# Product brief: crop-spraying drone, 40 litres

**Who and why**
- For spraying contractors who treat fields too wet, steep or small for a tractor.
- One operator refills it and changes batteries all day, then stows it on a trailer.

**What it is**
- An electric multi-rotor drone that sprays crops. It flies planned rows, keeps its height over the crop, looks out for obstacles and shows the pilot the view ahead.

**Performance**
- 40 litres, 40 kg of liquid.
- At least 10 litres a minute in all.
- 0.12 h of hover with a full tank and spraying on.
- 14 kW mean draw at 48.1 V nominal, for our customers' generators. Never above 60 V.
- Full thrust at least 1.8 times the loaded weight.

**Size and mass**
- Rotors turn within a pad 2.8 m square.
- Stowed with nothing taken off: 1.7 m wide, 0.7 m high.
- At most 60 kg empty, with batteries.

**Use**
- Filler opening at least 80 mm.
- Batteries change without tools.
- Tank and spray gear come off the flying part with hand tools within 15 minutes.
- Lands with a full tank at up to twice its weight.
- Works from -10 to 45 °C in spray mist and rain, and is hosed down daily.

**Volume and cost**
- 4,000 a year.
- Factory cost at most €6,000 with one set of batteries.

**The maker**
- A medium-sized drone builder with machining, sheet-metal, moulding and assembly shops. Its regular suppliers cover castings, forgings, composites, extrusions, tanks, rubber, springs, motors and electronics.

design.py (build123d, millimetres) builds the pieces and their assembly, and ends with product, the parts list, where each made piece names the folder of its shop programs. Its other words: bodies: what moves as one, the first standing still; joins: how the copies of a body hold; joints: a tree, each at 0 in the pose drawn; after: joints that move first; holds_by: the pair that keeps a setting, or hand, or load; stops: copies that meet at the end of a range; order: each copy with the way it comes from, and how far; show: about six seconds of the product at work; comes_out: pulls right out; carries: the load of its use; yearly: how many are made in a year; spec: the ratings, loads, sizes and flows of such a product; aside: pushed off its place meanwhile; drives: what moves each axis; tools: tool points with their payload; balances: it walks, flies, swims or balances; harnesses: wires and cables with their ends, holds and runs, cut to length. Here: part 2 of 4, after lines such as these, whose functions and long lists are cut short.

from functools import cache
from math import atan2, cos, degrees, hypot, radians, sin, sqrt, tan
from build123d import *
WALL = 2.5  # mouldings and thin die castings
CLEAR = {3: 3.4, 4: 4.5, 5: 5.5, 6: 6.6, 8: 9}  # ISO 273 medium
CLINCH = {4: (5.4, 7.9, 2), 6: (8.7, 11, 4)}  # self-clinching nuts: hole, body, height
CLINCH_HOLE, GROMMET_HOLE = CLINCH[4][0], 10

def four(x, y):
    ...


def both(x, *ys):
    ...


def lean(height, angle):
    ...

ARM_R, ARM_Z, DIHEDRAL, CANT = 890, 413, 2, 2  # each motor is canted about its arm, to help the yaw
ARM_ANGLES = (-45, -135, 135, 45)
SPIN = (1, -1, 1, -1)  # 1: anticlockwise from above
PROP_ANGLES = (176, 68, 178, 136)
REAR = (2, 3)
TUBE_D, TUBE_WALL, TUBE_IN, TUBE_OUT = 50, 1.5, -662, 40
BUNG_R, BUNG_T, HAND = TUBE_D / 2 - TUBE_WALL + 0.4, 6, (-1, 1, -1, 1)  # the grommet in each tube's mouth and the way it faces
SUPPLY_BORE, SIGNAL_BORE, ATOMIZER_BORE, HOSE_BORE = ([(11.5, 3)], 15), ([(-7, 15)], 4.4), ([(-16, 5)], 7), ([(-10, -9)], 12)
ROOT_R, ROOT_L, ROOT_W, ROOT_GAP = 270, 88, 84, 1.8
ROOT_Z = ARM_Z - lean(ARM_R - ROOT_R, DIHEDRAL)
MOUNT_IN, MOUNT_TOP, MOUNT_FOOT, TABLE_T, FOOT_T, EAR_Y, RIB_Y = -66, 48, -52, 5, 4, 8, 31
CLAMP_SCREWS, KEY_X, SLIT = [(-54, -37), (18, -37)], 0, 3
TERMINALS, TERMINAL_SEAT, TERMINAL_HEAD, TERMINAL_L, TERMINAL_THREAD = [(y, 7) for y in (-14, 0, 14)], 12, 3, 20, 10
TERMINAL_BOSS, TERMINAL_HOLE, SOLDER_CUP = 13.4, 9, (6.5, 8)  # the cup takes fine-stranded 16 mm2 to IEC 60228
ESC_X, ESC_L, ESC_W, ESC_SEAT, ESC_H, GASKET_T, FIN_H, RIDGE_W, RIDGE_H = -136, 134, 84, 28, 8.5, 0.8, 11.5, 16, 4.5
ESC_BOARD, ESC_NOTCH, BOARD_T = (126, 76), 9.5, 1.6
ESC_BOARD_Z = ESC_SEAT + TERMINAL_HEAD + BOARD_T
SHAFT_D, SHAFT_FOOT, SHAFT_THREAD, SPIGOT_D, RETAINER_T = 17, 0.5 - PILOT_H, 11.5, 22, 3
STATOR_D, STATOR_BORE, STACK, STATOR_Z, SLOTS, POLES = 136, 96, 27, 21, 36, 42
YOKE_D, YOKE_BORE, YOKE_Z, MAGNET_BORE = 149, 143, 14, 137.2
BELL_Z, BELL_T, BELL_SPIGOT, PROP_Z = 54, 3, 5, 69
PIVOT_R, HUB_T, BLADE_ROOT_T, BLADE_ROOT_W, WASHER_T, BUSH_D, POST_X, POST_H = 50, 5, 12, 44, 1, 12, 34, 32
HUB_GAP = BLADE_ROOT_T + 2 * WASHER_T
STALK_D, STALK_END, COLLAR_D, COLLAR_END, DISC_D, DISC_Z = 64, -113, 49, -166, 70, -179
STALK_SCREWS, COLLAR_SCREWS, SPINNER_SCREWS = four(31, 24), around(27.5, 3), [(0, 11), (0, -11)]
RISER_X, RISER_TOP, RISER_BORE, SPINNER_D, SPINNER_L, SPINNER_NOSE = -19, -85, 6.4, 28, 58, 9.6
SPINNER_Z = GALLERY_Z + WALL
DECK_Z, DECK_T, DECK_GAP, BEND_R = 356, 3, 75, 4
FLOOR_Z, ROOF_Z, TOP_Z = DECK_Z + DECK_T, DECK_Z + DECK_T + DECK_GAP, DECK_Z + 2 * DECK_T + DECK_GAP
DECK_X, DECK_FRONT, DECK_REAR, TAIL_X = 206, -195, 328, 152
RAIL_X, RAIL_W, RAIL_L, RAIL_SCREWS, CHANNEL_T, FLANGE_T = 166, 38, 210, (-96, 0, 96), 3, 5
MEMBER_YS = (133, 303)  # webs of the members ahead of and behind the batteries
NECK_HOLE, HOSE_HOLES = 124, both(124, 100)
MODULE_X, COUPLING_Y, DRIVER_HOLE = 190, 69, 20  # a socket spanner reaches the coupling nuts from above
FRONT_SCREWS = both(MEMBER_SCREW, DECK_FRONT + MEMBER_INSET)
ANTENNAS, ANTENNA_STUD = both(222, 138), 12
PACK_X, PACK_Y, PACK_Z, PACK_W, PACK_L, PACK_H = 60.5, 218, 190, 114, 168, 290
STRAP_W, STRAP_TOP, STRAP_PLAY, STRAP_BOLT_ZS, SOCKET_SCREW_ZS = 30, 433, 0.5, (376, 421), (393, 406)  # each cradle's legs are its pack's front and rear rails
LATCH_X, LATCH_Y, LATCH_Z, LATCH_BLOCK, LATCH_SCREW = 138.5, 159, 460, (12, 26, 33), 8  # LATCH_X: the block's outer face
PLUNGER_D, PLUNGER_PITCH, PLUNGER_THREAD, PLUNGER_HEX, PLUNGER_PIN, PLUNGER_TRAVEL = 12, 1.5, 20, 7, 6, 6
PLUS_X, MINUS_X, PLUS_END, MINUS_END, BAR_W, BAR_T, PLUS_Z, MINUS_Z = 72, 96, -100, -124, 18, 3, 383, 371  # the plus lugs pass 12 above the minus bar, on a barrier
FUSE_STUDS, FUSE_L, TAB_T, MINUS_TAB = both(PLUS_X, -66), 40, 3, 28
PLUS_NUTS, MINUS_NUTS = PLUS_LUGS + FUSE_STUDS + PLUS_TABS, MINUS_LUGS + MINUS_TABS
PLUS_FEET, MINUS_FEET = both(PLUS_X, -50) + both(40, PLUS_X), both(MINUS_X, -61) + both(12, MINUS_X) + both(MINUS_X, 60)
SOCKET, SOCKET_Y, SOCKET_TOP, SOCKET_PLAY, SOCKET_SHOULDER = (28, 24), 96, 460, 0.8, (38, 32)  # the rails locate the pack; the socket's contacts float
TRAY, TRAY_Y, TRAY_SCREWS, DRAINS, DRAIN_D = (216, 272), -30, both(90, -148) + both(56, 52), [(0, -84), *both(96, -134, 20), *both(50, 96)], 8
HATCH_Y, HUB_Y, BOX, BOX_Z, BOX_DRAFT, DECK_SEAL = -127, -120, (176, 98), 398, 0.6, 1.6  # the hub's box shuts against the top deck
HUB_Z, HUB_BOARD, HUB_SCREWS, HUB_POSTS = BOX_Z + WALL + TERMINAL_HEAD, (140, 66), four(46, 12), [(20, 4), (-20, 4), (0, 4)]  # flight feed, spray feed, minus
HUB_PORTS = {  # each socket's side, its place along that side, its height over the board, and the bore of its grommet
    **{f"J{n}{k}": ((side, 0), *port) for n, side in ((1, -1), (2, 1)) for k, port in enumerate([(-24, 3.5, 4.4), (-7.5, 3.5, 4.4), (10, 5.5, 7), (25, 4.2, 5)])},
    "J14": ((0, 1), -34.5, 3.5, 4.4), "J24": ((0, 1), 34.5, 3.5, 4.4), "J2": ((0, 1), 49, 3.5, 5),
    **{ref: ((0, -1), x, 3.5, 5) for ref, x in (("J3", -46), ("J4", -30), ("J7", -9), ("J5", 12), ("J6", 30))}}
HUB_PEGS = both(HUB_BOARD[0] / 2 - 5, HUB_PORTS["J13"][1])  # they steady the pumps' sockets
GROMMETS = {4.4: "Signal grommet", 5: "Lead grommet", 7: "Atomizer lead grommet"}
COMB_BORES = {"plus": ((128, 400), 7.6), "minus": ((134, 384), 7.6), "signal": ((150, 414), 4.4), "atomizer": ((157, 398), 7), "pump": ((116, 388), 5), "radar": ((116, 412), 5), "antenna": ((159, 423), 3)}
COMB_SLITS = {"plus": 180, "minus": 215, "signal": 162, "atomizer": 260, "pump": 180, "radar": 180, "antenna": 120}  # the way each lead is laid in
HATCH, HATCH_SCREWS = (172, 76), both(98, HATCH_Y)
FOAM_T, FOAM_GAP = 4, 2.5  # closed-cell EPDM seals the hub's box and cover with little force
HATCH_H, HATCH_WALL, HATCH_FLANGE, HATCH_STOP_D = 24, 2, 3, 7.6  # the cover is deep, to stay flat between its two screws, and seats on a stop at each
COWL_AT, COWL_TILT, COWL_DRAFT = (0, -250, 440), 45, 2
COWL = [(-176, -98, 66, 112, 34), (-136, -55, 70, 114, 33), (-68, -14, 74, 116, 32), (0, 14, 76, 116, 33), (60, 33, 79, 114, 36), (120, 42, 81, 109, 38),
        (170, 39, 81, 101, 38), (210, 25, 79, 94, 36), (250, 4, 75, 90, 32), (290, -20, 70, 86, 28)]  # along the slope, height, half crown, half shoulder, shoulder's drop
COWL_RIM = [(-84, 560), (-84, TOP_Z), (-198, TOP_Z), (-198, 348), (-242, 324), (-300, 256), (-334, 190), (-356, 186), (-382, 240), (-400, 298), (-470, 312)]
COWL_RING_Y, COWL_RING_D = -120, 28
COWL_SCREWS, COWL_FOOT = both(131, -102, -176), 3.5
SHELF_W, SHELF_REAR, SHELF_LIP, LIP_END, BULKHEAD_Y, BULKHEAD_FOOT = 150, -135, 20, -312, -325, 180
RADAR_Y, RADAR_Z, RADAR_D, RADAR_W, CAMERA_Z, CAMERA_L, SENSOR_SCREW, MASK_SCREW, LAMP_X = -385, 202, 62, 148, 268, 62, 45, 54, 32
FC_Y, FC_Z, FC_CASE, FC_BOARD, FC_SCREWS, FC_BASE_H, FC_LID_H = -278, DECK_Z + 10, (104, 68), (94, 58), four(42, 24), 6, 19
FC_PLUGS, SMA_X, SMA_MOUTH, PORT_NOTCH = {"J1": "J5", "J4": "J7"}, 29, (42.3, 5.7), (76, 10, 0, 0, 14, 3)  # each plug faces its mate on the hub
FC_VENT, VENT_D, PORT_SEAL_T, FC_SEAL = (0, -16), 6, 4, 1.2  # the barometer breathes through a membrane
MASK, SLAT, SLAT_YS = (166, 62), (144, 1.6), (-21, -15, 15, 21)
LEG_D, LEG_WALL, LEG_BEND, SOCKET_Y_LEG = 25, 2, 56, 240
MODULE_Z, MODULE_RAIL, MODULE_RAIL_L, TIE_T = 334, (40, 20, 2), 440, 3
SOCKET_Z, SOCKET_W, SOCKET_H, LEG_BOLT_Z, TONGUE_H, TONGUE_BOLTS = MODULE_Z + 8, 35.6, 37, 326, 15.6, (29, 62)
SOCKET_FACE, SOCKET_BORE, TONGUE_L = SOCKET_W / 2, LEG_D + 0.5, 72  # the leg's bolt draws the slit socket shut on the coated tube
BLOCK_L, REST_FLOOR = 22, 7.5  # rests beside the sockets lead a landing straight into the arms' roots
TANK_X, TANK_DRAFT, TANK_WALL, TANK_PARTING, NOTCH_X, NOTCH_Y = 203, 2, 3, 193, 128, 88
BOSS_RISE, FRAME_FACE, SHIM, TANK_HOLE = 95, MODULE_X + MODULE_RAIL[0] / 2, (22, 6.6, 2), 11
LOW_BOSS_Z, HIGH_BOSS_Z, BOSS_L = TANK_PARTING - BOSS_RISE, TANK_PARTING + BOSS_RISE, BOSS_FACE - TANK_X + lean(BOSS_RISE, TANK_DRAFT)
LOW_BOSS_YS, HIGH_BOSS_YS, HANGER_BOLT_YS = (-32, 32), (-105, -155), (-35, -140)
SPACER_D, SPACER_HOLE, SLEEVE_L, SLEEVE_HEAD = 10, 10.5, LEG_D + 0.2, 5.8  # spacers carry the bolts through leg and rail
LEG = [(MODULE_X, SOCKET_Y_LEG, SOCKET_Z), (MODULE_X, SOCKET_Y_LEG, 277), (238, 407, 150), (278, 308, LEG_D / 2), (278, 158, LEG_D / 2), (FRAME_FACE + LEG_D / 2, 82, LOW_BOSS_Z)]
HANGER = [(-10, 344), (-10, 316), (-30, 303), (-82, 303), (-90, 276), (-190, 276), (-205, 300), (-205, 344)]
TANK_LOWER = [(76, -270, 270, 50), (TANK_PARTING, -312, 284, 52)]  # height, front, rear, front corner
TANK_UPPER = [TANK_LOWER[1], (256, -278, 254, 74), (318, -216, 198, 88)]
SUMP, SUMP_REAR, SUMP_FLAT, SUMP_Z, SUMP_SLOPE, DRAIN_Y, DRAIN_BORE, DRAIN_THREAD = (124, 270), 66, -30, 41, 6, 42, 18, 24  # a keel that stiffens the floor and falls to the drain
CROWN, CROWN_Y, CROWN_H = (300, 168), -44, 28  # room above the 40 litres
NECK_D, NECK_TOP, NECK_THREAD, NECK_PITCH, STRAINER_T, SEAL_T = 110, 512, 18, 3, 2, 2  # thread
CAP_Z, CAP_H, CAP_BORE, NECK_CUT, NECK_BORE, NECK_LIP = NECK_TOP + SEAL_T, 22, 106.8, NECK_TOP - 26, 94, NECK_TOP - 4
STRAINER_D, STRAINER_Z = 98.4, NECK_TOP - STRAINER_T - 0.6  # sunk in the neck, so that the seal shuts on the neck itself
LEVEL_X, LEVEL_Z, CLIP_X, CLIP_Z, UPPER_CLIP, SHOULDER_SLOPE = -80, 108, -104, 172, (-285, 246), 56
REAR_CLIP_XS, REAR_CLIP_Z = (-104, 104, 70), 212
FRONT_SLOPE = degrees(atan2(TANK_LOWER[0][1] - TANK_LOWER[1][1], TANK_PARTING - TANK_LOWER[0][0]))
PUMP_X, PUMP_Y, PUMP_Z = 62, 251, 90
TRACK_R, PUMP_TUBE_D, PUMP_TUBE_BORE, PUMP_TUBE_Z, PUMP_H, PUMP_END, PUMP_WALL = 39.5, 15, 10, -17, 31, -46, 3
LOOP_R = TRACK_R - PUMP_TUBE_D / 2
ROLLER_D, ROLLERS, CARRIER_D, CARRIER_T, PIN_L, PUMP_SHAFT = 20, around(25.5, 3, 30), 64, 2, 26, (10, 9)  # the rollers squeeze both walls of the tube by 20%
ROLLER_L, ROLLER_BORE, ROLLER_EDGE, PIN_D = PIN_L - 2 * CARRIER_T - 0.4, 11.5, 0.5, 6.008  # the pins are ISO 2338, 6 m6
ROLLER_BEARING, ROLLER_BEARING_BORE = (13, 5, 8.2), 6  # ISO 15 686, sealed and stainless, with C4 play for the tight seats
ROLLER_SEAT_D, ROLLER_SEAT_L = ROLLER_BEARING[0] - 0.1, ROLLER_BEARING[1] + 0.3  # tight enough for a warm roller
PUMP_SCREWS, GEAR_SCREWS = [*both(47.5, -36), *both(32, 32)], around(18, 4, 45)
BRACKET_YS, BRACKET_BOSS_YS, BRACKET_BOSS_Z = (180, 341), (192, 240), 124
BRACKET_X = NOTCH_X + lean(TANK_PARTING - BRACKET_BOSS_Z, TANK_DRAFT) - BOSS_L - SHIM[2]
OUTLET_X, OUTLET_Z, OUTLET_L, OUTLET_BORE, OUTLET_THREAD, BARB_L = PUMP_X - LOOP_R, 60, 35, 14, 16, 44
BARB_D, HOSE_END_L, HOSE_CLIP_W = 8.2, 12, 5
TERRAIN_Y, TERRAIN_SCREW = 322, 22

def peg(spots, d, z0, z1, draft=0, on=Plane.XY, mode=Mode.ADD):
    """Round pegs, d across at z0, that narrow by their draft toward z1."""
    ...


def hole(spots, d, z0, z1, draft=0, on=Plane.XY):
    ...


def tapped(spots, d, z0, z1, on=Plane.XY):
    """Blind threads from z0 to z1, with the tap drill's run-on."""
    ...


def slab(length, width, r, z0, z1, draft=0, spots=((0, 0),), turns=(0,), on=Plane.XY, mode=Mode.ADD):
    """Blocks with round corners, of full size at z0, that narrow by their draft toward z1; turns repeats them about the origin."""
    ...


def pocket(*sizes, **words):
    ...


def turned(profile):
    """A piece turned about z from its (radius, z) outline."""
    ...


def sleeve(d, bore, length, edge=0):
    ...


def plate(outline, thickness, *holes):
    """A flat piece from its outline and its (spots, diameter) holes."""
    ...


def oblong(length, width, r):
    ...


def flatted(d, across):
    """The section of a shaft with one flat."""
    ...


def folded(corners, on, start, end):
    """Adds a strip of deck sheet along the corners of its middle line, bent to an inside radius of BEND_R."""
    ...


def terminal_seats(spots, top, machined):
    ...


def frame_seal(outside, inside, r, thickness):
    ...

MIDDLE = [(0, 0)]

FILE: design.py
def make_latch_block():
    with BuildPart() as block:
        slab(*LATCH_BLOCK[:2], 0, 0, LATCH_BLOCK[2])
        hole([(0, LATCH_Z - TOP_Z)], PLUNGER_D, -LATCH_BLOCK[0], LATCH_BLOCK[0], on=Plane.YZ)
        tapped([(0, LATCH_SCREW), (0, -LATCH_SCREW)], 5, 0, 10.5)
    return block.part


def strap_corners():
    y, low, high = (MEMBER_YS[1] - MEMBER_YS[0] - DECK_T) / 2, -DECK_T / 2, STRAP_TOP - PACK_Z
    return [(-y, high), (-y, low), (y, low), (y, high)]


STRAP_HOLES = [[(0, z - PACK_Z) for z in heights] for heights in (STRAP_BOLT_ZS + SOCKET_SCREW_ZS, STRAP_BOLT_ZS)]  # front leg, rear leg


def make_battery_cradle():
    with BuildPart() as strap:
        folded(strap_corners(), Plane.YZ, -STRAP_W / 2, STRAP_W / 2)
        for side, spots in zip((1, -1), STRAP_HOLES):
            hole(spots, CLEAR[5], 0, side * PACK_L, on=Plane.XZ)
    return strap.part


def make_socket_gasket():
    return frame_seal(SOCKET_SHOULDER, SOCKET, 3, 2)


TRAY_POSTS = [([(x, HUB_Y + y) for x, y in HUB_SCREWS], BOX_Z - FLOOR_Z), (PLUS_FEET, PLUS_Z - FLOOR_Z)]  # tall, and cored from below


def make_power_tray():
    middle, between, low = [(0, TRAY_Y)], (PLUS_X + MINUS_X) / 2, MINUS_Z - FLOOR_Z
    barrier = PLUS_Z + BAR_T - FLOOR_Z - 0.5
    with BuildPart() as tray:
        slab(*TRAY, 28, 0, 7, 1, spots=middle)
        pocket(TRAY[0] - 4, TRAY[1] - 4, 26, 7, 2, 1, spots=middle)
        hole(MIDDLE, NECK_HOLE, 0, 2)
        slab(2.2, between - PLUS_END + 4, 0, 2, barrier, 0.6, spots=both(between, (between + PLUS_END - 4) / 2))
        slab(2 * between + 1, 2.2, 0, 2, barrier, 0.6, spots=[(0, between)])
        for posts, top in TRAY_POSTS:
            peg(posts, 10, 2, top, 2)
            hole(posts, 6, 0, top - 12, 2)
            hole(posts, 2.4, top, top - 10, 0.6)
        peg(MINUS_FEET, 7.5, 2, low, 2)
        hole(MINUS_FEET, 2.4, low, 3, 0.6)
        hole(TRAY_SCREWS, CLEAR[5], 0, 2)
        hole(DRAINS, DRAIN_D, 0, 2)
    return tray.part


def busbar(x, end, nuts, feet):
    """Insulated with epoxy powder, except round its holes. Each joint is screwed into a nut in the bar, so no plastic bears its force."""
    with BuildSketch() as outline:
        inner, outer = x - BAR_W / 2, x + BAR_W / 2
        Polygon((outer, end), (outer, outer), (-outer, outer), (-outer, end), (-inner, end), (-inner, inner), (inner, inner), (inner, end), align=None)
        fillet(outline.vertices(), 6)
    return plate(outline.sketch, BAR_T, (nuts, CLINCH[6][0]), (feet, CLEAR[3]))


def make_plus_busbar():
    return busbar(PLUS_X, PLUS_END, PLUS_NUTS, PLUS_FEET)


def make_minus_busbar():
    return busbar(MINUS_X, MINUS_END, MINUS_NUTS, MINUS_FEET)


def make_cable_comb():
    """Its x and y are the product's x and z."""
    with BuildPart() as comb:
        slab(56, DECK_GAP, 4, 0, BUNG_T, spots=[(RAIL_X - 28, FLOOR_Z + DECK_GAP / 2)])
        for lead, (place, d) in COMB_BORES.items():
            hole([place], d, 0, BUNG_T)
            pocket(60, 2, 0, 0, BUNG_T, spots=[(30, 0)], turns=[COMB_SLITS[lead]], on=Plane((*place, 0)))
    return comb.part


def make_hub_board():
    return plate(oblong(*HUB_BOARD, 2), BOARD_T, (HUB_SCREWS, 3.2), (HUB_POSTS, CLEAR[5]), (HUB_PEGS, 3))


BOX_H, BOX_RIM = ROOF_Z - FOAM_GAP - BOX_Z, (BOX[0] + 10, BOX[1] + 10)


def hub_port(ref):
    """Where a socket's lead meets the inside of the box's wall, z pointing out."""
    (x, y), along, high, _ = HUB_PORTS[ref]
    z = HUB_Z - BOX_Z + BOARD_T + high
    half = [size / 2 - lean(BOX_H - z, BOX_DRAFT) for size in BOX]
    return Pos(x * half[0] if x else along, y * half[1] if y else along, z) * Rot(0, 0, degrees(atan2(y, x))) * Rot(0, 90 + BOX_DRAFT, 0)


def make_hub_box(machined=True):
    with BuildPart() as box:
        slab(BOX[0] + 2 * WALL, BOX[1] + 2 * WALL, 8 + WALL, BOX_H, 0, BOX_DRAFT)
        slab(*BOX_RIM, 13, BOX_H, BOX_H - WALL, 1)
        pocket(*BOX, 8, BOX_H, WALL, BOX_DRAFT)
        peg(HUB_SCREWS, 8, WALL, HUB_Z - BOX_Z, 1)
        hole(HUB_SCREWS, CLEAR[3], 0, HUB_Z - BOX_Z, -0.6)
        peg(HUB_POSTS, TERMINAL_BOSS, 0, WALL - TERMINAL_SEAT, 1)
        terminal_seats(HUB_POSTS, WALL, machined)
        if machined:
            for ref in HUB_PORTS:
                hole(MIDDLE, GROMMET_HOLE, -1, WALL + 1, on=Plane(hub_port(ref)))
    return box.part


def make_hub_box_gasket():
    return frame_seal(BOX_RIM, BOX, 8, FOAM_T)


HATCH_STOPS = [(x, y - HATCH_Y) for x, y in HATCH_SCREWS]


def make_hatch_gasket():
    with BuildPart() as gasket:
        slab(HATCH[0] + 38, HATCH[1] + 16, 14, 0, FOAM_T)
        pocket(*HATCH, 10, 0, FOAM_T)
        hole(HATCH_STOPS, HATCH_STOP_D + 0.2, 0, FOAM_T)
    return gasket.part


def make_hub_cover():
    with BuildPart() as cover:
        ceiling = HATCH_H - HATCH_WALL
        slab(HATCH[0] + 2 * HATCH_WALL, HATCH[1] + 2 * HATCH_WALL, 12, 0, HATCH_H, 5)
        fillet(cover.edges().group_by(Axis.Z)[-1], 4)
        slab(HATCH[0] + 38, HATCH[1] + 16, 14, 0, HATCH_FLANGE, 2)
        pocket(*HATCH, 10, 0, ceiling, 5)
        fillet(cover.edges().filter_by_position(Axis.Z, ceiling - 0.01, ceiling + 0.01), 2)
        peg(HATCH_STOPS, HATCH_STOP_D, 0, -FOAM_GAP, 2)
        hole(HATCH_STOPS, CLEAR[4], -FOAM_GAP, HATCH_FLANGE, -1)
    return cover.part


# Nose

@cache
def cowl_body(inset):
    """The cowl's skin less inset: a crowned back between two facets, lofted down the slope of the nose."""
    slope = Plane(Pos(COWL_AT) * Rot(90 + COWL_TILT, 0, 0))
    with BuildPart() as body:
        for k, (s, high, crown, shoulder, drop) in enumerate(COWL):
            before, after = COWL[max(k - 1, 0)], COWL[min(k + 1, len(COWL) - 1)]
            sink = inset * hypot(1, (after[1] - before[1]) / (after[0] - before[0]))
            foot = (shoulder - inset + lean(high - drop + 200, COWL_DRAFT), -200)
            side = [foot, (shoulder - inset, high - drop - 0.5 * sink), (crown - 0.4 * inset, high - sink - 4)]
            with BuildSketch(slope.offset(s)) as section:
                with BuildLine():
                    Polyline(*[(-x, y) for x, y in side[::-1]], *side)
                    ThreePointArc(side[2], (0, high - sink), (-side[2][0], side[2][1]))
                make_face()
                fillet(section.vertices().filter_by_position(Axis.Y, -199, 100), 12 - inset)
        loft()
    return body.part


def cowl_side():
    with BuildPart() as side:
        with BuildSketch(Plane.YZ):
            Polygon(*COWL_RIM, (COWL_RIM[-1][0], COWL_RIM[0][1]), align=None)
        extrude(amount=DECK_X, both=True)
    return side.part


def make_nose_cowl(machined=True):
    with BuildPart() as cowl:
        add(cowl_body(0))
        top, normal = cowl_body(0).find_intersection_points(Axis((0, COWL_RING_Y, 2 * TOP_Z), (0, 0, -1)))[0]
        crown = Plane(top, z_dir=normal)
        peg(MIDDLE, COWL_RING_D + 4, -1.2, 1, 45, on=crown)
        hole(MIDDLE, COWL_RING_D - 6, 1, -0.5, 45, on=crown)
        for x, y in COWL_SCREWS[:2]:  # feet, their rear edges along the mould's pull
            with BuildSketch(Plane.YZ):
                Polygon((y + 17, TOP_Z - 1), (y + 11.2, TOP_Z + COWL_FOOT), (y - 15, TOP_Z + COWL_FOOT), (y - 15, TOP_Z - 1), align=None)
            extrude(amount=x + 6, both=True)
        add(cowl_body(WALL), mode=Mode.SUBTRACT)
        add(cowl_side(), mode=Mode.INTERSECT)
        if machined:
            hole(COWL_SCREWS, CLEAR[4], TOP_Z, TOP_Z + COWL_FOOT)
    return cowl.part


def make_camera_mask():
    """Its z points forward from the camera's face."""
    with BuildPart() as mask:
        slab(*MASK, 10, -22, 14, 4)
        fillet(mask.edges().group_by(Axis.Z)[-1], 5)
        pocket(MASK[0] - 4, MASK[1] - 4, 8, -22, 12, 4)
        fillet(mask.edges().filter_by_position(Axis.Z, 11.99, 12.01), 3)
        slab(*SLAT, 0.6, 14, 15.5, 5, spots=[(0, y) for y in SLAT_YS])
        peg(both(MASK_SCREW, 0), 14, 12, 0, 2)
        hole(both(MASK_SCREW, 0), 10, 14, WALL, 2)
        hole(both(MASK_SCREW, 0), CLEAR[4], 0, WALL)
        hole(MIDDLE + both(LAMP_X, 0), 21, 12, 14)
    return mask.part


def nose_corners():
    return [(SHELF_REAR, DECK_Z - DECK_T / 2), (BULKHEAD_Y + DECK_T / 2, DECK_Z - DECK_T / 2), (BULKHEAD_Y + DECK_T / 2, BULKHEAD_FOOT)]


def lip_corners():
    x, high, low = SHELF_W / 2 + BEND_R + DECK_T, DECK_Z - DECK_T / 2, DECK_Z - SHELF_LIP
    return [(-x, low), (-x, high), (x, high), (x, low)]


SENSOR_SCREWS, DAMPERS = both(SENSOR_SCREW, RADAR_Z, CAMERA_Z), [(x, FC_Y + y) for x, y in FC_SCREWS]


def make_nose_bracket():
    with BuildPart() as bracket:
        folded(nose_corners(), Plane.YZ, -SHELF_W / 2, SHELF_W / 2)
        folded(lip_corners(), Plane.XZ, -SHELF_REAR, -LIP_END)
        hole(FRONT_SCREWS, CLEAR[5], DECK_Z - DECK_T, DECK_Z)
        hole(DAMPERS, 3, DECK_Z - DECK_T, DECK_Z)
        hole(SENSOR_SCREWS, CLEAR[5], -BULKHEAD_Y - DECK_T, -BULKHEAD_Y, on=Plane.XZ)
    return bracket.part


def make_flight_controller_base():
    with BuildPart() as base:
        slab(*FC_CASE, 7, FC_BASE_H, 0, 2)
        pocket(FC_CASE[0] - 4, FC_CASE[1] - 4, 5, FC_BASE_H, 2, 4)
        peg(FC_SCREWS, 8, 2, FC_BASE_H, 4)
        hole(FC_SCREWS, CLEAR[3], 0, FC_BASE_H, -3)
    return base.part


def make_flight_controller_lid():
    with BuildPart() as lid:
        slab(*FC_CASE, 7, 0, FC_LID_H, 3)
        fillet(lid.edges().group_by(Axis.Z)[-1], 2.5)
        pocket(FC_CASE[0] - 4, FC_CASE[1] - 4, 5, 0, FC_LID_H - 2, 3)
        peg(FC_SCREWS, 7.4, FC_LID_H - 2, BOARD_T - FC_SEAL, 1)
        hole(FC_SCREWS, CLEAR[3], FC_LID_H, BOARD_T - FC_SEAL, -0.6)
        hole([FC_VENT], VENT_D, FC_LID_H - 2, FC_LID_H)
        pocket(*PORT_NOTCH, spots=[(0, FC_CASE[1] / 2)])
    return lid.part


def make_flight_controller_gasket():
    return frame_seal(FC_CASE, (FC_CASE[0] - 7, FC_CASE[1] - 7), 3.5, 1.5)


def make_port_seal():
    """It fills the lid's notch round both antenna sockets and both leads. Its y runs up from the gasket."""
    width, _, _, _, high, taper = PORT_NOTCH
    with BuildSketch() as outline:
        Trapezoid(width + 0.5, high + 0.3, 90 - taper, align=(Align.CENTER, Align.MIN))
        with Locations(*both(SMA_X, SMA_MOUTH[1] - FC_SEAL)):
            RectangleRounded(6.2, 7.6, 2, mode=Mode.SUBTRACT)
    leads = [(HUB_PORTS[ref][1], BOARD_T + HUB_PORTS[ref][2] - FC_SEAL) for ref in FC_PLUGS.values()]
    return plate(outline.sketch, PORT_SEAL_T, (leads, 5))


def make_flight_controller_board():
    return plate(oblong(*FC_BOARD, 3), BOARD_T, (FC_SCREWS, 3.2))


# Task module

def leg_corners():
    return [(x, -y, z) for x, y, z in LEG] + LEG[::-1]


LEG_HOLES, SLEEVE_HOLES = both(SOCKET_Y_LEG, LEG_BOLT_Z), [(y, LOW_BOSS_Z) for y in LOW_BOSS_YS]


def make_leg():
    with BuildPart() as leg:
        with BuildLine():
            corners = [Vector(c) for c in leg_corners()]
            start = corners[0]
            for a, b, c in zip(corners, corners[1:], corners[2:]):
                into, out = (b - a).normalized(), (c - b).normalized()
                back = lean(LEG_BEND, into.get_angle(out) / 2)
                Line(start, b - into * back)
                start = b + out * back
                TangentArc(b - into * back, start, tangent=into)
            Line(start, corners[-1])
        with BuildSketch(Plane(corners[0])):
            Circle(LEG_D / 2)
            Circle(LEG_D / 2 - LEG_WALL, mode=Mode.SUBTRACT)
        sweep()
        hole(LEG_HOLES, CLEAR[6], MODULE_X - LEG_D, MODULE_X + LEG_D, on=Plane.YZ)
        hole(SLEEVE_HOLES, SPACER_HOLE, FRAME_FACE - 1, FRAME_FACE + LEG_D + 1, on=Plane.YZ)
    return leg.part


def leg_sleeve_outline():
    r = SPACER_D / 2
    return [(r - 0.5, 0), (r, 0.5), (r, SLEEVE_L), (r + 2.5, SLEEVE_L), (r + 2.5, SLEEVE_L + SLEEVE_HEAD)]


def make_leg_sleeve():
    return turned([(CLEAR[6] / 2, 0), *leg_sleeve_outline(), (CLEAR[6] / 2, SLEEVE_L + SLEEVE_HEAD)])


def leg_socket_section():
    """Seen from the side: the block round the leg, and the tongue that goes into the rail."""
    with BuildSketch() as section:
        Polygon((SOCKET_FACE, 0), (-TONGUE_L, 0), (-TONGUE_L, -TONGUE_H), (-SOCKET_FACE, -TONGUE_H), (-SOCKET_FACE, -SOCKET_H), (SOCKET_FACE, -SOCKET_H), align=None)
        fillet(section.vertices(), 2)
    return section.sketch


def make_leg_socket():
    """Its top on z = 0, its tongue toward -y."""
    with BuildPart() as socket:
        extrude(Plane.YZ * leg_socket_section(), amount=SOCKET_FACE, both=True)
        hole(MIDDLE, SOCKET_BORE, -SOCKET_H, 0)
        hole(MIDDLE, SOCKET_BORE + 2, -SOCKET_H, 1.5 - SOCKET_H, 45)
        pocket(SLIT, SOCKET_W, 0, -SOCKET_H, 0, spots=[(0, SOCKET_FACE)])
        hole([(0, -y) for y in TONGUE_BOLTS], 6, -TONGUE_H, 0)
        hole([(0, LEG_BOLT_Z - SOCKET_Z)], CLEAR[6], -20, 20, on=Plane.YZ)
    return socket.part


RAIL_BOLT_YS = [side * (SOCKET_Y_LEG - y) for side in (-1, 1) for y in TONGUE_BOLTS]


def make_module_rail():
    width, height, wall = MODULE_RAIL
    with BuildPart() as rail:
        with BuildSketch(Plane.XZ):
            Rectangle(width, height)
            Rectangle(width - 2 * wall, height - 2 * wall, mode=Mode.SUBTRACT)
        extrude(amount=MODULE_RAIL_L / 2, both=True)
        hole([(0, y) for y in RAIL_BOLT_YS], CLEAR[6], 0, height)
        hole([(0, COUPLING_Y), (0, -COUPLING_Y)], CLEAR[8], 0, height)
        hole([(0, COUPLING_Y), (0, -COUPLING_Y)], 15, -height, 0)  # the bolts' heads pass here
        hole([(y, 0) for y in HANGER_BOLT_YS], SPACER_HOLE, -width, width, on=Plane.YZ)
    return rail.part


def make_module_tie():
    return plate(oblong(2 * FRAME_FACE, 20, 5), TIE_T, (both(MODULE_X, 0), CLEAR[8]))


COUPLING_BLOCK_H, REST_H = DECK_Z - MODULE_Z - MODULE_RAIL[1] / 2 - TIE_T, DECK_Z - MODULE_Z - MODULE_RAIL[1] / 2


def make_coupling_block():
    """As wide as the rail, to take its twist."""
    return plate(Rectangle(MODULE_RAIL[0], BLOCK_L), COUPLING_BLOCK_H, (MIDDLE, 8))


def rail_rest_section():
    with BuildSketch() as section:
        Rectangle(MODULE_RAIL[0], REST_H, align=(Align.CENTER, Align.MIN))
        with Locations((0, REST_FLOOR)):
            RectangleRounded(16, REST_H, 1, align=(Align.CENTER, Align.MIN), mode=Mode.SUBTRACT)
    return section.sketch


def make_rail_rest():
    with BuildPart() as rest:
        extrude(Plane.YZ * rail_rest_section(), amount=BLOCK_L / 2, both=True)
        hole(MIDDLE, CLEAR[6], 0, REST_FLOOR)
    return rest.part


def make_tank_hanger():
    """Its x and y are the product's y and z."""
    with BuildSketch() as outline:
        Polygon(*HANGER[::-1], align=None)
        fillet(outline.vertices(), 6)
    return plate(outline.sketch, DECK_T, ([(y, MODULE_Z) for y in HANGER_BOLT_YS], CLEAR[6]), ([(y, HIGH_BOSS_Z) for y in HIGH_BOSS_YS], TANK_HOLE))


def tank_section(rows, k, inset):
    """A U in plan: the batteries and pumps stand between its two wings."""
    z, front, rear, corner = rows[k]
    before, after = rows[max(k - 1, 0)], rows[min(k + 1, len(rows) - 1)]
    sink = [inset * (1 if z == TANK_PARTING else hypot(1, (after[i] - before[i]) / (after[0] - before[0]))) for i in (1, 2)]
    off = inset + lean(abs(z - TANK_PARTING), TANK_DRAFT)
    half = [(TANK_X - off, front + sink[0], corner - inset), (TANK_X - off, rear - sink[1], 42 - inset), (NOTCH_X + off, rear - sink[1], 24 - inset), (NOTCH_X + off, NOTCH_Y - off, 10 + inset)]
    corners = half + [(-x, y, r) for x, y, r in half[::-1]]
    with BuildSketch(Plane.XY.offset(z)) as section:
        Polygon(*[c[:2] for c in corners], align=None)
        for x, y, r in corners:
            fillet(section.vertices().sort_by_distance((x, y, 0))[0], r)
    return section.sketch


@cache
def tank_body(inset):
    """The tank as it leaves the mould, its neck still shut, less inset."""
    low, high = TANK_LOWER[0][0] + inset, TANK_UPPER[-1][0] - inset
    middle = [(0, SUMP_REAR - SUMP[1] / 2)]
    with BuildPart() as keel:
        slab(SUMP[0] - 2 * inset, SUMP[1] - 2 * inset, 18 - inset, low, SUMP_Z - 1, TANK_DRAFT, spots=middle)
        with BuildSketch(Plane.YZ) as side:
            floor, ahead, behind = SUMP_Z + inset, SUMP_FLAT - SUMP[1], SUMP_FLAT + SUMP[1]
            Polygon((SUMP_FLAT, floor), (behind, floor), (behind, low), (ahead, low), (ahead, floor + lean(SUMP[1], SUMP_SLOPE)), align=None)
            fillet(side.vertices().sort_by_distance((SUMP_FLAT, floor, 0))[0], 200)
        extrude(amount=SUMP[0], both=True, mode=Mode.INTERSECT)
        fillet(keel.edges().sort_by_distance((0, SUMP_REAR, SUMP_Z))[0], 9 - inset)
    with BuildPart() as body:
        for rows in (TANK_LOWER, TANK_UPPER):
            loft([tank_section(rows, k, inset) for k in range(len(rows))])
        if inset:
            slab(1000, 1000, 0, low, high, mode=Mode.INTERSECT)
        fillet(body.faces().sort_by(Axis.Z)[-1].edges(), 16 - inset)
        fillet(body.faces().sort_by(Axis.Z)[0].edges(), 10 - inset)
        add(keel.part)
        slab(CROWN[0] - 2 * inset, CROWN[1] - 2 * inset, 30 - inset, high, high + CROWN_H, TANK_DRAFT, spots=[(0, CROWN_Y)])
        fillet(body.faces().sort_by(Axis.Z)[-1].edges(), 12 - inset)
        for root in ((0, SUMP_REAR, low), (0, CROWN_Y + CROWN[1] / 2, high)):
            fillet(body.edges().sort_by_distance(root)[0], 6 + inset)
        r, dome = NECK_D / 2 - inset, NECK_CUT + 12 - inset
        add(turned([(0, high - 1), (r + 3, high - 1), (r, NECK_CUT + 2), (r - 6, dome), (0, dome)]))
        fillet(body.edges().sort_by_distance((0, r, high))[0], 5 + inset)
    return body.part


def tank_front(x, z):
    """A place on the tank's lower front wall, its z pointing out."""
    return Pos(x, TANK_LOWER[1][1] + lean(TANK_PARTING - z, FRONT_SLOPE), z) * Rot(90 + FRONT_SLOPE, 0, 0)


def tank_rear(x, z):
    return Pos(x, NOTCH_Y - lean(z - TANK_PARTING, TANK_DRAFT), z) * Rot(TANK_DRAFT - 90, 0, 0)


def sump_rear(x):
    return Pos(x, SUMP_REAR - lean(TANK_LOWER[0][0] - OUTLET_Z, TANK_DRAFT), OUTLET_Z) * Rot(-90 - TANK_DRAFT, 0, 0)


def sump_floor():
    return Pos(0, DRAIN_Y, SUMP_Z) * Rot(180, 0, 0)


def make_tank():
    with BuildPart() as tank:
        add(tank_body(0))
        hole(MIDDLE, 2 * NECK_D, NECK_CUT, NECK_CUT + 20)
        add(tank_body(TANK_WALL), mode=Mode.SUBTRACT)
        hole(MIDDLE, 22, -8, 1, on=Plane(tank_front(LEVEL_X, LEVEL_Z)))
        for side in (1, -1):
            hole(MIDDLE, OUTLET_BORE, -8, 1, on=Plane(sump_rear(side * OUTLET_X)))
        hole(MIDDLE, DRAIN_BORE, -8, 1, on=Plane(sump_floor()))
    return tank.part


def make_filler_cap(machined=True):
    with BuildPart() as cap:
        peg(MIDDLE, NECK_D + 6, -CAP_H, 3, 1.5)
        fillet(cap.edges().sort_by(Axis.Z)[-1], 2)
        slab(9, 3, 1.2, -CAP_H, 0, 1, spots=[(NECK_D / 2 + 6, 0)], turns=range(10, 360, 20))  # grips
        hole(MIDDLE, CAP_BORE, 0, -CAP_H, -0.55)
        hole(MIDDLE, 12, 0, 3)
        if machined:
            hole(MIDDLE, NECK_D, -CAP_H, -5)  # the thread is cut, not moulded
    return cap.part


def make_cap_seal():
    return sleeve(CAP_BORE + 0.8, NECK_BORE, SEAL_T + 0.4)  # 0.4 is squeezed out


def make_strainer():
    with BuildPart() as basket:
        peg(MIDDLE, STRAINER_D, STRAINER_T, 0, 2)
        peg(MIDDLE, NECK_BORE - 1, 0, -70, 4)
        hole(MIDDLE, NECK_BORE - 5, STRAINER_T, -68, 4)
        peg(MIDDLE, 22, -68, -6, 3)  # the stem that it is lifted by
        hole(MIDDLE, 18, -70, -8, 3)
        for r, step in ((18.5, 20), (32, 12)):
            pocket(10, 1.6, 0, -70, -68, spots=[(r, 0)], turns=range(0, 360, step))
    return basket.part


def bracket_corners():
    x, top = BRACKET_X - DECK_T / 2, BRACKET_BOSS_Z - PUMP_Z + 12
    return [(-x, top), (-x, DECK_T / 2), (x, DECK_T / 2), (x, top)]


def on_pumps(spots):
    return [(side * PUMP_X + x, PUMP_Y + y) for side in (1, -1) for x, y in spots]


BRACKET_HOLES = [(on_pumps(MIDDLE), 22.2), (on_pumps(GEAR_SCREWS), CLEAR[4]), (both(TERRAIN_SCREW, TERRAIN_Y), CLEAR[5]), ([(0, TERRAIN_Y)], 16)]


def make_pump_bracket():
    with BuildPart() as bracket:
        folded(bracket_corners(), Plane.XZ, -BRACKET_YS[1], -BRACKET_YS[0])
        for spots, d in BRACKET_HOLES + [(on_pumps(PUMP_SCREWS), CLINCH_HOLE)]:
            hole(spots, d, 0, DECK_T)
        hole([(y, BRACKET_BOSS_Z - PUMP_Z) for y in BRACKET_BOSS_YS], TANK_HOLE, -NOTCH_X, NOTCH_X, on=Plane.YZ)
    return bracket.part


def pump_outline(grow):
    """It widens toward the ports, for the tube's clips."""
    r, end = TRACK_R + grow, PUMP_END - grow
    with BuildSketch() as outline:
        Circle(r)
        Polygon((r, 0), (-r, 0), (-r - 2.5, end), (r + 2.5, end), align=None)
        fillet(outline.vertices().group_by(Axis.Y)[0], 1 + grow)
    return outline.sketch


def coupler_seats():
    with BuildPart() as seats:
        with BuildSketch(Plane.XZ.offset(-PUMP_END - 2)):
            with Locations(*both(LOOP_R, PUMP_H + PUMP_TUBE_Z)):
                Circle(5.5)
                Trapezoid(11 + 2 * lean(PUMP_H + PUMP_TUBE_Z, 4), PUMP_H + PUMP_TUBE_Z, 86, align=(Align.CENTER, Align.MAX))
        extrude(amount=8)
    return seats.part


def make_pump_housing():
    """Its rim on z = 0, its floor above."""
    with BuildPart() as housing:
        extrude(pump_outline(PUMP_WALL + 0.2), amount=PUMP_H, taper=0.6)
        peg(PUMP_SCREWS, 10, 0, PUMP_H, 0.6)
        extrude(pump_outline(0.2), amount=PUMP_H - PUMP_WALL, taper=0.6, mode=Mode.SUBTRACT)
        hole(PUMP_SCREWS, CLEAR[4], PUMP_H, 0, -0.6)
        hole(MIDDLE, 46, 0, PUMP_H)
        add(coupler_seats(), mode=Mode.SUBTRACT)
    return housing.part


def make_pump_cover():
    with BuildPart() as cover:
        with BuildSketch():
            add(pump_outline(PUMP_WALL + 0.2))
            with Locations(*PUMP_SCREWS):
                Circle(5)
        extrude(amount=-PUMP_WALL)
        slab(11.4, 2.6, 0, 0, PUMP_H + PUMP_TUBE_Z - 5.5, 1, spots=both(LOOP_R, PUMP_END - 1.6))  # tongues that shut the couplers in
        add(turned([(6, 0), (9, 0), (8.8, 0.6), (6.2, 0.6)]))  # the rotor rides on this ring
        hole(PUMP_SCREWS, CLEAR[4], -PUMP_WALL, 0)
    return cover.part


def carrier_hole():
    return flatted(*(size + 0.1 for size in PUMP_SHAFT))


def make_roller_carrier():
    with BuildPart() as carrier:
        peg(MIDDLE, CARRIER_D, 0, CARRIER_T)
        extrude(carrier_hole(), amount=CARRIER_T, mode=Mode.SUBTRACT)
        hole(ROLLERS, 5.97, 0, CARRIER_T)  # the pins are pressed in
    return carrier.part

def roller_seat():
    """A bearing's seat as (radius, depth), from its lead-in to its shoulder."""
    r = ROLLER_SEAT_D / 2
    return [(r + 0.3, 0), (r, 0.6), (r, ROLLER_SEAT_L), (ROLLER_BORE / 2, ROLLER_SEAT_L)]


def make_pump_roller():
    """It runs on two ball bearings, which hold it clear of the carriers."""
    r = ROLLER_D / 2
    return turned([*roller_seat()[::-1], (r, 0), (r, ROLLER_L - ROLLER_EDGE), (r - ROLLER_EDGE, ROLLER_L), *[(x, ROLLER_L - depth) for x, depth in roller_seat()]])


# Bought parts

def make_screw(kind, d, length):
    """ISO 4762 cap screws and ISO 7380 button screws."""
    across, high, key = {"ISO4762": {3: (5.5, 3, 2.5), 4: (7, 4, 3), 5: (8.5, 5, 4), 6: (10, 6, 5), 8: (13, 8, 6)},
                         "ISO7380": {3: (5.7, 1.65, 2), 4: (7.6, 2.2, 2.5), 5: (9.5, 2.75, 3), 6: (10.5, 3.3, 4), 8: (14, 4.4, 5)}}[kind][d]
    r = across / 2
    head = [(r, 0.9 * high), (0.9 * r, high)] if kind == "ISO4762" else [(r, 0.15 * high), (0.85 * r, 0.5 * high), (0.47 * r, high)]
    with BuildPart() as screw:
        add(turned([(0, -length), (0.4 * d, -length), (d / 2, 0.1 * d - length), (d / 2, 0), (r, 0), *head, (0, high)]))
        with BuildSketch(Plane.XY.offset(high)):
            RegularPolygon(key / 2, 6, major_radius=False)
        extrude(amount=-0.55 * high, mode=Mode.SUBTRACT)
    return screw.part


def make_tapping_screw(length=9.5):
    with BuildPart() as screw:
        add(turned([(0, -length), (0.3, -length), (1.45, 2.3 - length), (1.45, 0), (2.75, 0), (2.75, 1.4), (1.8, 2.4), (0, 2.4)]))
        pocket(2.8, 0.6, 0, 1.2, 2.4, turns=(0, 90))
    return screw.part


def make_lock_nut(d):
    flats, body, high = {5: (8, 4.7, 6.2), 6: (10, 5.2, 7), 8: (13, 6.8, 9.2)}[d]
    with BuildPart() as nut:
        with BuildSketch():
            RegularPolygon(flats / 2, 6, major_radius=False)
        extrude(amount=body)
        peg(MIDDLE, 0.94 * flats, body, high, 20)
        hole(MIDDLE, d, 0, high)
    return nut.part


def make_hexagon_screw():
    """ISO 4017 M6 x 14."""
    with BuildPart() as screw:
        with BuildSketch():
            RegularPolygon(5, 6, major_radius=False)
        extrude(amount=4)
        add(turned([(0, -14), (2.4, -14), (3, -13.4), (3, 0), (0, 0)]))
    return screw.part


def make_clinch_nut(d=4):
    shank, body, high = CLINCH[d]
    return turned([(d / 2, -0.9), (shank / 2, -0.9), (shank / 2, 0), (body / 2, 0), (body / 2, high), (d / 2, high)])


def make_grommet(bore):
    r = GROMMET_HOLE / 2
    return turned([(bore / 2, -2), (r - 0.2, -2), (r + 0.8, -0.4), (r + 0.8, 0), (r + 0.4, 0), (r + 0.4, WALL), (r + 2, WALL), (r + 2, WALL + 1.5), (bore / 2, WALL + 1.5)])


def make_fuse_holder():
    with BuildPart() as holder:
        slab(20, 14, 2, 0, TAB_T, spots=[(-3, 0)])
        slab(FUSE_L - 10, 16, 3, -5, 8, spots=[(-FUSE_L / 2 - 5, 0)])
        hole(MIDDLE, CLEAR[6], 0, TAB_T)
    return holder.part


def make_hose_end():
    return sleeve(HOSE_BORE[1], 8, HOSE_END_L)  # the stretch of a hose that sits on its fitting, drawn as a piece of its own


def make_hose_clip():
    return sleeve(12.3, 11.3, HOSE_CLIP_W)  # as pinched shut, without its ear


def make_tube_clip():
    return sleeve(PUMP_TUBE_D + 0.5, PUMP_TUBE_D - 0.7, 7)  # as pinched shut, without its ear


def make_latch_body():
    r = PLUNGER_D / 2
    with BuildPart() as body:
        add(turned([(0, -PLUNGER_THREAD), (r - 0.9, -PLUNGER_THREAD), (r, 0.9 - PLUNGER_THREAD), (r, 0), (0, 0)]))
        with BuildSketch():
            RegularPolygon(7, 6, major_radius=False)
        extrude(amount=PLUNGER_HEX)
        hole(MIDDLE, PLUNGER_PIN + 0.06, -PLUNGER_THREAD, PLUNGER_HEX)
    return body.part


def make_latch_pin():
    r, tip, knob = PLUNGER_PIN / 2, -PLUNGER_THREAD - PLUNGER_TRAVEL, PLUNGER_HEX + 0.3
    return turned([(0, tip), (r - 0.5, tip), (r, tip + 0.5), (r, knob), (7.8, knob), (7.8, knob + 7), (12.5, knob + 14), (12.5, knob + 17), (9, knob + 21.5), (4, knob + 24), (0, knob + 24)])


def make_bearing_ring(size, inner, bore=SHAFT_D, rim=3, edge=0.5):
    outside, width, shoulder = size
    r = outside / 2
    return sleeve(shoulder, bore, width) if inner else turned([(shoulder / 2 + 0.1, 0.3), (r - rim, 0.3), (r - rim, 0), (r - edge, 0), (r, edge), (r, width - edge),
                                                               (r - edge, width), (r - rim, width), (r - rim, width - 0.3), (shoulder / 2 + 0.1, width - 0.3)])


def make_roller_bearing_ring(inner):
    return make_bearing_ring(ROLLER_BEARING, inner, ROLLER_BEARING_BORE, 0.9, 0.15)


def make_stator_core():
    with BuildPart() as core:
        with BuildSketch():
            Circle(STATOR_D / 2)
            Circle(STATOR_D / 2 - 2, mode=Mode.SUBTRACT)
            with PolarLocations(STATOR_D / 2, SLOTS, 180 / SLOTS):
                Rectangle(6, 2.5, mode=Mode.SUBTRACT)
            with PolarLocations(59, SLOTS):
                Rectangle(16, 4.4)
            Circle(STATOR_BORE / 2 + 4)
            Circle(STATOR_BORE / 2, mode=Mode.SUBTRACT)
        extrude(amount=STACK)
        hole(MIDDLE, STATOR_BORE + 1, 0, 0.6, 45)
    return core.part


def make_stator_winding():
    with BuildPart() as coil:
        slab(8.8, STACK + 7, 3, 53, 65, spots=[(0, STACK / 2)], on=Plane.YZ)
        pocket(4.4, STACK, 0, 53, 65, spots=[(0, STACK / 2)], on=Plane.YZ)
    with BuildPart() as winding:
        add(turned([(54, -4.5), (64.5, -4.5), (64.5, -3), (54, -3)]))  # the ring of phase links
        with PolarLocations(0, SLOTS):
            add(coil.part)
    return winding.part


def make_magnet_ring():
    with BuildPart() as ring:
        add(sleeve(YOKE_BORE - 0.1, MAGNET_BORE, STACK))
        pocket(4, 1.6, 0, 0, STACK, spots=[(MAGNET_BORE / 2, 0)], turns=[360 * k / POLES for k in range(POLES)])
    return ring.part


def make_atomizer_motor():
    nose = COLLAR_END - 2 - SPINNER_Z
    with BuildPart() as motor:
        peg(MIDDLE, SPINNER_D, 0, SPINNER_L)
        chamfer(motor.edges().sort_by(Axis.Z)[-1], 1)
        peg(MIDDLE, SPINNER_NOSE, nose, 0)
        hole(MIDDLE, 6.06, nose, 24)
        hole(SPINNER_SCREWS, 3, 0, 7)
    return motor.part


def make_atomizer_shaft():
    end = DISC_Z + 2 - SPINNER_Z
    with BuildPart() as shaft:
        peg(MIDDLE, 6, end + 7.5, 24)
        extrude(Pos(0, 0, end) * flatted(6, 5.5), amount=7.5)
        hole(MIDDLE, 3, end, end + 8)
    return shaft.part


def make_pump_motor():
    with BuildPart() as motor:
        add(turned([(5.03, -DECK_T), (11, -DECK_T), (11, 0), (26, 0), (26, 28), (29, 28), (29, 66), (26, 70), (0, 70), (0, 24), (5.03, 24)]))
        hole(GEAR_SCREWS, 4, 0, 9)
        peg([(0, 56)], 10, 25, 35, on=Plane.XZ)  # cable gland
    return motor.part


def make_pump_shaft():
    with BuildPart() as shaft:
        peg(MIDDLE, 10, -DECK_T - 4, 24)
        extrude(Pos(0, 0, -DECK_T - 4 - PIN_L) * flatted(*PUMP_SHAFT), amount=PIN_L)
    return shaft.part


def make_pump_tube():
    # Drawn round where the rollers press it shut
    with BuildPart() as tube:
        with BuildLine():
            Line((LOOP_R, PUMP_END + 2), (LOOP_R, 0))
            CenterArc((0, 0), LOOP_R, 0, 180)
            Line((-LOOP_R, 0), (-LOOP_R, PUMP_END + 2))
        with BuildSketch(Plane.XZ.offset(-PUMP_END - 2)):
            with Locations((LOOP_R, 0)):
                Circle(PUMP_TUBE_D / 2)
                Circle(PUMP_TUBE_BORE / 2, mode=Mode.SUBTRACT)
        sweep()
    return tube.part


def make_hose_coupler():
    """Its z points out of the pump from the end wall's inner face."""
    with BuildPart() as coupler:
        add(turned([(3, -17), (4.7, -17), (5.7, -11), (5.2, -11), (5.2, -2), (7, -2), (7, -0.1), (5.45, -0.1), (5.45, 3.3), (8.5, 3.3), (8.5, 24), (4.8, 24), (4.8, 11), (3, 11)]))
        slab(10, 4, 1, 16, 24, spots=[(0, -9)])  # thumb latch
    return coupler.part


def hose_barb(tip):
    return [(BARB_D / 2, tip - 14), (BARB_D / 2, tip - 5), (4.6, tip - 5), (3.8, tip), (3, tip)]


def make_hose_plug():
    return turned([(3, 11), (4.75, 11), (4.75, 24), (7, 24), (7, BARB_L - 14), *hose_barb(BARB_L)])


def make_tank_outlet():
    return turned([(OUTLET_BORE / 2, 0), (10, 0), (10, 12), (OUTLET_THREAD / 2, 12), (OUTLET_THREAD / 2, 2), (OUTLET_BORE / 2, 2)])


def make_suction_strainer():
    with BuildPart() as strainer:
        add(turned([(0, -60), (6.5, -60), (6.5, 3), (OUTLET_THREAD / 2, 3), (OUTLET_THREAD / 2, 12), (10, 12), (10, OUTLET_L - 14), *hose_barb(OUTLET_L), (3, 0), (5, 0), (5, -58), (0, -58)]))
        pocket(14, 5, 0, -56, -5, turns=(0, 90))  # windows; their mesh isn't drawn
    return strainer.part


def make_drain_spout():
    return turned([(DRAIN_BORE / 2, 0), (15, 0), (15, 2), (DRAIN_THREAD / 2, 2), (DRAIN_THREAD / 2, 12), (DRAIN_BORE / 2, 12)])


def make_drain_cap():
    with BuildPart() as cap:
        peg(MIDDLE, DRAIN_THREAD + 6, 3, 14.5)
        slab(4, 3, 1, 3, 14.5, spots=[(DRAIN_THREAD / 2 + 3, 0)], turns=range(0, 360, 45))
        hole(MIDDLE, DRAIN_THREAD, 3, 12)
    return cap.part


def make_tank_boss():
    """Its face on z = 0; its foot has melted to the wall's draft."""
    with BuildPart() as boss:
        peg(MIDDLE, 18, -BOSS_L - 1, 0)
        split(bisect_by=Plane(Pos(0, 0, -BOSS_L - 0.02) * Rot(TANK_DRAFT, 0, 0)))
        hole(MIDDLE, 6, -7.6, 0)
    return boss.part


def make_filler_neck():
    r, seat = NECK_D / 2, STRAINER_D / 2 + 0.8
    return turned([(NECK_BORE / 2, NECK_CUT), (r + 3, NECK_CUT), (r + 3, NECK_CUT + 3), (r, NECK_CUT + 3), (r, NECK_LIP), (r - 2, NECK_LIP), (r - 2, NECK_TOP),
                   (seat, NECK_TOP), (seat, STRAINER_Z), (NECK_BORE / 2, STRAINER_Z)])


def make_level_sensor():
    return turned([(0, -30), (7, -30), (7, -12), (9.8, -7), (9.8, -6.1), (9, -6.1), (9, 14), (13, 14), (13, 22), (5, 26), (0, 26)])


def make_sensor_gland():
    return turned([(8.8, -6), (10.6, -6), (11.9, -3.8), (11.3, -3.4), (11.3, 0), (19, 0), (22, 3), (22, 12), (20, 14), (8.8, 14)])  # squeezed 20% between sensor and tank


def make_cable_clip():
    with BuildPart() as clip:
        slab(14, 28, 3, 0, 2)
        slab(10, 16, 2, 2, 12)
        hole([(0, 7)], 5, -14, 14, on=Plane.XZ)
    return clip.part


def make_vent_valve():
    return turned([(1.5, -5), (5.6, -5), (7, -0.6), (6.5, -0.1), (6.5, 3), (11, 3), (11, 5), (9, 7), (1.5, 7)])


def make_membrane_vent():
    r = VENT_D / 2
    return turned([(0, 0.7), (r - 1.2, 0.7), (r - 1.2, -4), (r - 0.2, -4), (r + 0.5, -2.1), (r + 0.1, -2.1), (r + 0.1, 0), (r + 2, 0), (r + 2, 1.5), (0, 1.5)])


def make_leg_plug():
    return turned([(0, -8), (LEG_D / 2 - LEG_WALL - 0.5, -8), (LEG_D / 2 - LEG_WALL + 0.2, -7), (LEG_D / 2 - LEG_WALL + 0.2, 0), (LEG_D / 2, 0), (LEG_D / 2 - 1, 2.5), (0, 2.5)])


def make_deck_grommet():
    return turned([(14, -2), (20, -2), (20, 0), (17.5, 0), (17.5, DECK_T), (20, DECK_T), (20, DECK_T + 2), (14, DECK_T + 2)])


def make_battery():
    head, reach, pin = TOP_Z + 6 - PACK_Z, 145, LATCH_Y - PACK_Y
    half, groove = STRAP_W / 2 + STRAP_PLAY, PACK_L / 2 - (MEMBER_YS[1] - MEMBER_YS[0]) / 2 + DECK_T + STRAP_PLAY
    with BuildPart() as pack:
        slab(PACK_W, PACK_L / 2 + reach, 8, head, PACK_H, spots=[(0, (PACK_L / 2 - reach) / 2)])
        chamfer(pack.edges().group_by(Axis.Z)[-1], 4)
        slab(PACK_W, PACK_L, 8, 0, head)
        chamfer(pack.edges().group_by(Axis.Z)[0], 6)
        pocket(4, 10, 0, 20, 150, spots=both(PACK_W / 2, *range(-40, 41, 20)))  # cooling grooves
        pocket(4, 22, 0, head + 8, PACK_H - 10, spots=both(PACK_W / 2, *range(-110, 61, 34)))
        pocket(*(size + 2 * SOCKET_PLAY for size in SOCKET), 3, head, SOCKET_TOP - PACK_Z + 1.5, spots=[(0, SOCKET_Y - PACK_Y)])
        for side in (1, -1):
            with BuildSketch(Plane.XZ.offset(side * PACK_L / 2)):  # the rail's groove, flared at its foot
                Polygon((-half - 6, 0), (half + 6, 0), (half, 30), (half, head), (-half, head), (-half, 30), align=None)
            extrude(amount=groove, both=True, mode=Mode.SUBTRACT)
            x = side * PACK_W / 2
            with BuildSketch(Plane.XZ.offset(-pin)):  # the ramp that pushes the latch back
                Polygon(*[(x - 8 * side, 0), (x + side, 0), (x + side, 36)][::side], align=None)
            extrude(amount=6, both=True, mode=Mode.SUBTRACT)
            hole([(pin, LATCH_Z - PACK_Z + 0.4)], PLUNGER_PIN + 1.5, x, x - 7 * side, on=Plane.YZ)  # the latch's bush
        pocket(12, 12, 0, 0, head, spots=[(0, PACK_L / 2), (0, -PACK_L / 2)])  # the rails' screws pass here
        slab(130, 36, 12, -11, 11, spots=[(0, PACK_H)], on=Plane.YZ)  # grip
        pocket(100, 26, 8, -30, 30, spots=[(0, PACK_H - 5)], on=Plane.YZ)
        peg([(0, -100)], 16, PACK_H, PACK_H + 2)  # power button
        peg([(x, -122) for x in (-18, -6, 6, 18)], 5, PACK_H, PACK_H + 1)  # charge lamps
    return pack.part


SOCKET_BACK = MEMBER_YS[0] - CHANNEL_T


def make_battery_socket():
    """Its foot is screwed to the cross member; its two tails are soft braid, and carry no load."""
    plus, minus = PLUS_Z + BAR_T, MINUS_Z + BAR_T
    with BuildPart() as socket:
        slab(*SOCKET, 3, plus, SOCKET_TOP, spots=[(0, SOCKET_Y)])
        chamfer(socket.edges().group_by(Axis.Z)[-1], 2.5)
        slab(*SOCKET_SHOULDER, 7, ROOF_Z - DECK_SEAL - 3, ROOF_Z - DECK_SEAL, spots=[(0, SOCKET_Y)])
        slab(20, 24, 0, plus, SOCKET_SCREW_ZS[1] + 7, spots=[(0, SOCKET_BACK - 12)])
        hole([(0, z) for z in SOCKET_SCREW_ZS], 5, -SOCKET_BACK, 10 - SOCKET_BACK, on=Plane.XZ)
        slab(16, 22, 2, plus, plus + TAB_T, spots=[(0, PLUS_X + 4)])
        slab(TAB_T, 16, 0, minus, plus, spots=[(11.5, MINUS_X)])
        slab(25, 16, 0, minus, minus + TAB_T, spots=[(22.5, MINUS_X)])
        hole([(0, PLUS_X), (MINUS_TAB, MINUS_X)], CLEAR[6], minus, plus + TAB_T)
    return socket.part


def make_rtk_antenna():
    return turned([(0, -ANTENNA_STUD), (3, -ANTENNA_STUD), (3, 0), (12, 0), (12, 14), (8, 20), (7.5, 84), (5, 88), (0, 88)])


def make_obstacle_radar():
    """Its z points forward from the bulkhead."""
    reach = BULKHEAD_Y - RADAR_Y
    with BuildPart() as radar:
        peg([(0, reach)], RADAR_D, -RADAR_W / 2, RADAR_W / 2, on=Plane.YZ)
        fillet(radar.edges().filter_by(GeomType.CIRCLE), 7)
        peg([(0, reach)], 36, -RADAR_W / 2 - 6, RADAR_W / 2 + 6, on=Plane.YZ)
        for side in (1, -1):
            hole([(0, reach)], 24, side * (RADAR_W / 2 + 3), side * (RADAR_W / 2 + 6), on=Plane.YZ)
        slab(RADAR_W - 2, 34, 4, 0, reach)
        hole(both(SENSOR_SCREW, 0), 5, 0, 8)
    return radar.part


def make_pilot_camera():
    with BuildPart() as camera:
        slab(124, 36, 6, 0, CAMERA_L)
        peg(MIDDLE + both(LAMP_X, 0), 20, CAMERA_L, CAMERA_L + 15)
        hole(MIDDLE + both(LAMP_X, 0), 15, CAMERA_L + 15, CAMERA_L + 13, 45)
        hole(both(SENSOR_SCREW, 0), 5, 0, 8)
        hole(both(MASK_SCREW, 0), 4, CAMERA_L - 8, CAMERA_L)
    return camera.part


def make_terrain_radar():
    with BuildPart() as radar:
        slab(62, 40, 8, 0, -20, 3)
        fillet(radar.edges().group_by(Axis.Z)[0], 4)
        hole(both(TERRAIN_SCREW, 0), 5, -8, 0)
    return radar.part


def make_damper():
    high = FC_Z - DECK_Z
    return turned([(0, -5), (1.5, -5), (1.5, 0), (5, 0), (5, high), (1.5, high), (1.5, high - 6), (0, high - 6)])


# Places

TUBES = [Rot(0, 0, angle) * Pos(ARM_R, 0, ARM_Z) * Rot(0, -DIHEDRAL, 0) for angle in ARM_ANGLES]
ARMS = [tube * Rot(CANT * spin, 0, 0) for tube, spin in zip(TUBES, SPIN)]
ROOTS = [Rot(0, 0, angle) * Pos(ROOT_R, 0, ROOT_Z) for angle in ARM_ANGLES]
SPRAYERS = [ARMS[k] for k in REAR]
TIPS = [arm * Plane.YZ.offset(TUBE_OUT).location for arm in ARMS]
MOUTHS = [tube * Pos(TUBE_IN + BUNG_T / 2, 0, 0) * Rot(0, 0, 90 - 90 * hand) * Plane.YZ.offset(-BUNG_T / 2).location for tube, hand in zip(TUBES, HAND)]
CONTROLLERS = [tube * Pos(ESC_X, 0, 0) for tube in TUBES]
OVER, UPRIGHT = Rot(180, 0, 0), Rot(0, 0, 0)
ESC_BOARDS = [place * Pos(0, 0, ESC_BOARD_Z) * OVER for place in CONTROLLERS]
MOTORS = [arm * Pos(0, 0, MOUNT_TOP) for arm in ARMS]
ROTORS = [motor * Rot(0, 0, angle) for motor, angle in zip(MOTORS, PROP_ANGLES)]
HUBS = [rotor * Pos(0, 0, PROP_Z) for rotor in ROTORS]
BLADES = [hub * Rot(0, 0, angle) * Pos(PIVOT_R, 0, HUB_T + HUB_GAP / 2) for hub in HUBS for angle in (0, 180)]
PUMPS = [Pos(side * PUMP_X, PUMP_Y, PUMP_Z) for side in (-1, 1)]
SIDES = [UPRIGHT, Rot(0, 0, 180)]
LEG_SOCKETS = [Pos(x, y, SOCKET_Z) * Rot(0, 0, 0 if y > 0 else 180) for x, y in four(MODULE_X, SOCKET_Y_LEG)]
RADAR, CAMERA = [Pos(0, BULKHEAD_Y, z) * Rot(90, 0, 0) for z in (RADAR_Z, CAMERA_Z)]
CLIPS = [tank_front(CLIP_X, CLIP_Z), *(tank_rear(x, REAR_CLIP_Z) for x in REAR_CLIP_XS), Pos(CLIP_X, *UPPER_CLIP) * Rot(SHOULDER_SLOPE, 0, 0)]
RAIL_TOP, RAIL_INSIDE = MODULE_Z + MODULE_RAIL[1] / 2, FRAME_FACE - MODULE_RAIL[0]
OUTLETS = [sump_rear(side * OUTLET_X) for side in (-1, 1)]
HUB_BOX, FC = Pos(0, HUB_Y, BOX_Z), Pos(0, FC_Y, FC_Z + FC_BASE_H)
HUB_GROMMETS = {bore: [ref for ref, port in HUB_PORTS.items() if port[3] == bore] for bore in GROMMETS}
FUSES = [Pos(x, y, PLUS_Z + BAR_T) * side for (x, y), side in zip(FUSE_STUDS, SIDES)]
MID_Z = FLOOR_Z + DECK_GAP / 2
BAY_WALLS = [Pos(0, y) * side * Plane.XZ.location for y, side in zip(MEMBER_YS, SIDES)]


def at(spots, z, frames=(UPRIGHT,), turn=UPRIGHT):
    return [frame * Pos(x, y, z) * turn for frame in frames for x, y in spots]


def sideways(x, ys, z, way=1, spin=0):
    """Places on both sides, their z pointing outward (way 1) or inward and their y up."""
    return [Pos(px, y, z) * Rot(0, 0, 90 if px * way > 0 else -90) * Rot(90, 0, spin) for px, y in both(x, *ys)]


def copies(piece, places):
    return [Part(piece.wrapped.Moved(place.wrapped)) for place in places]
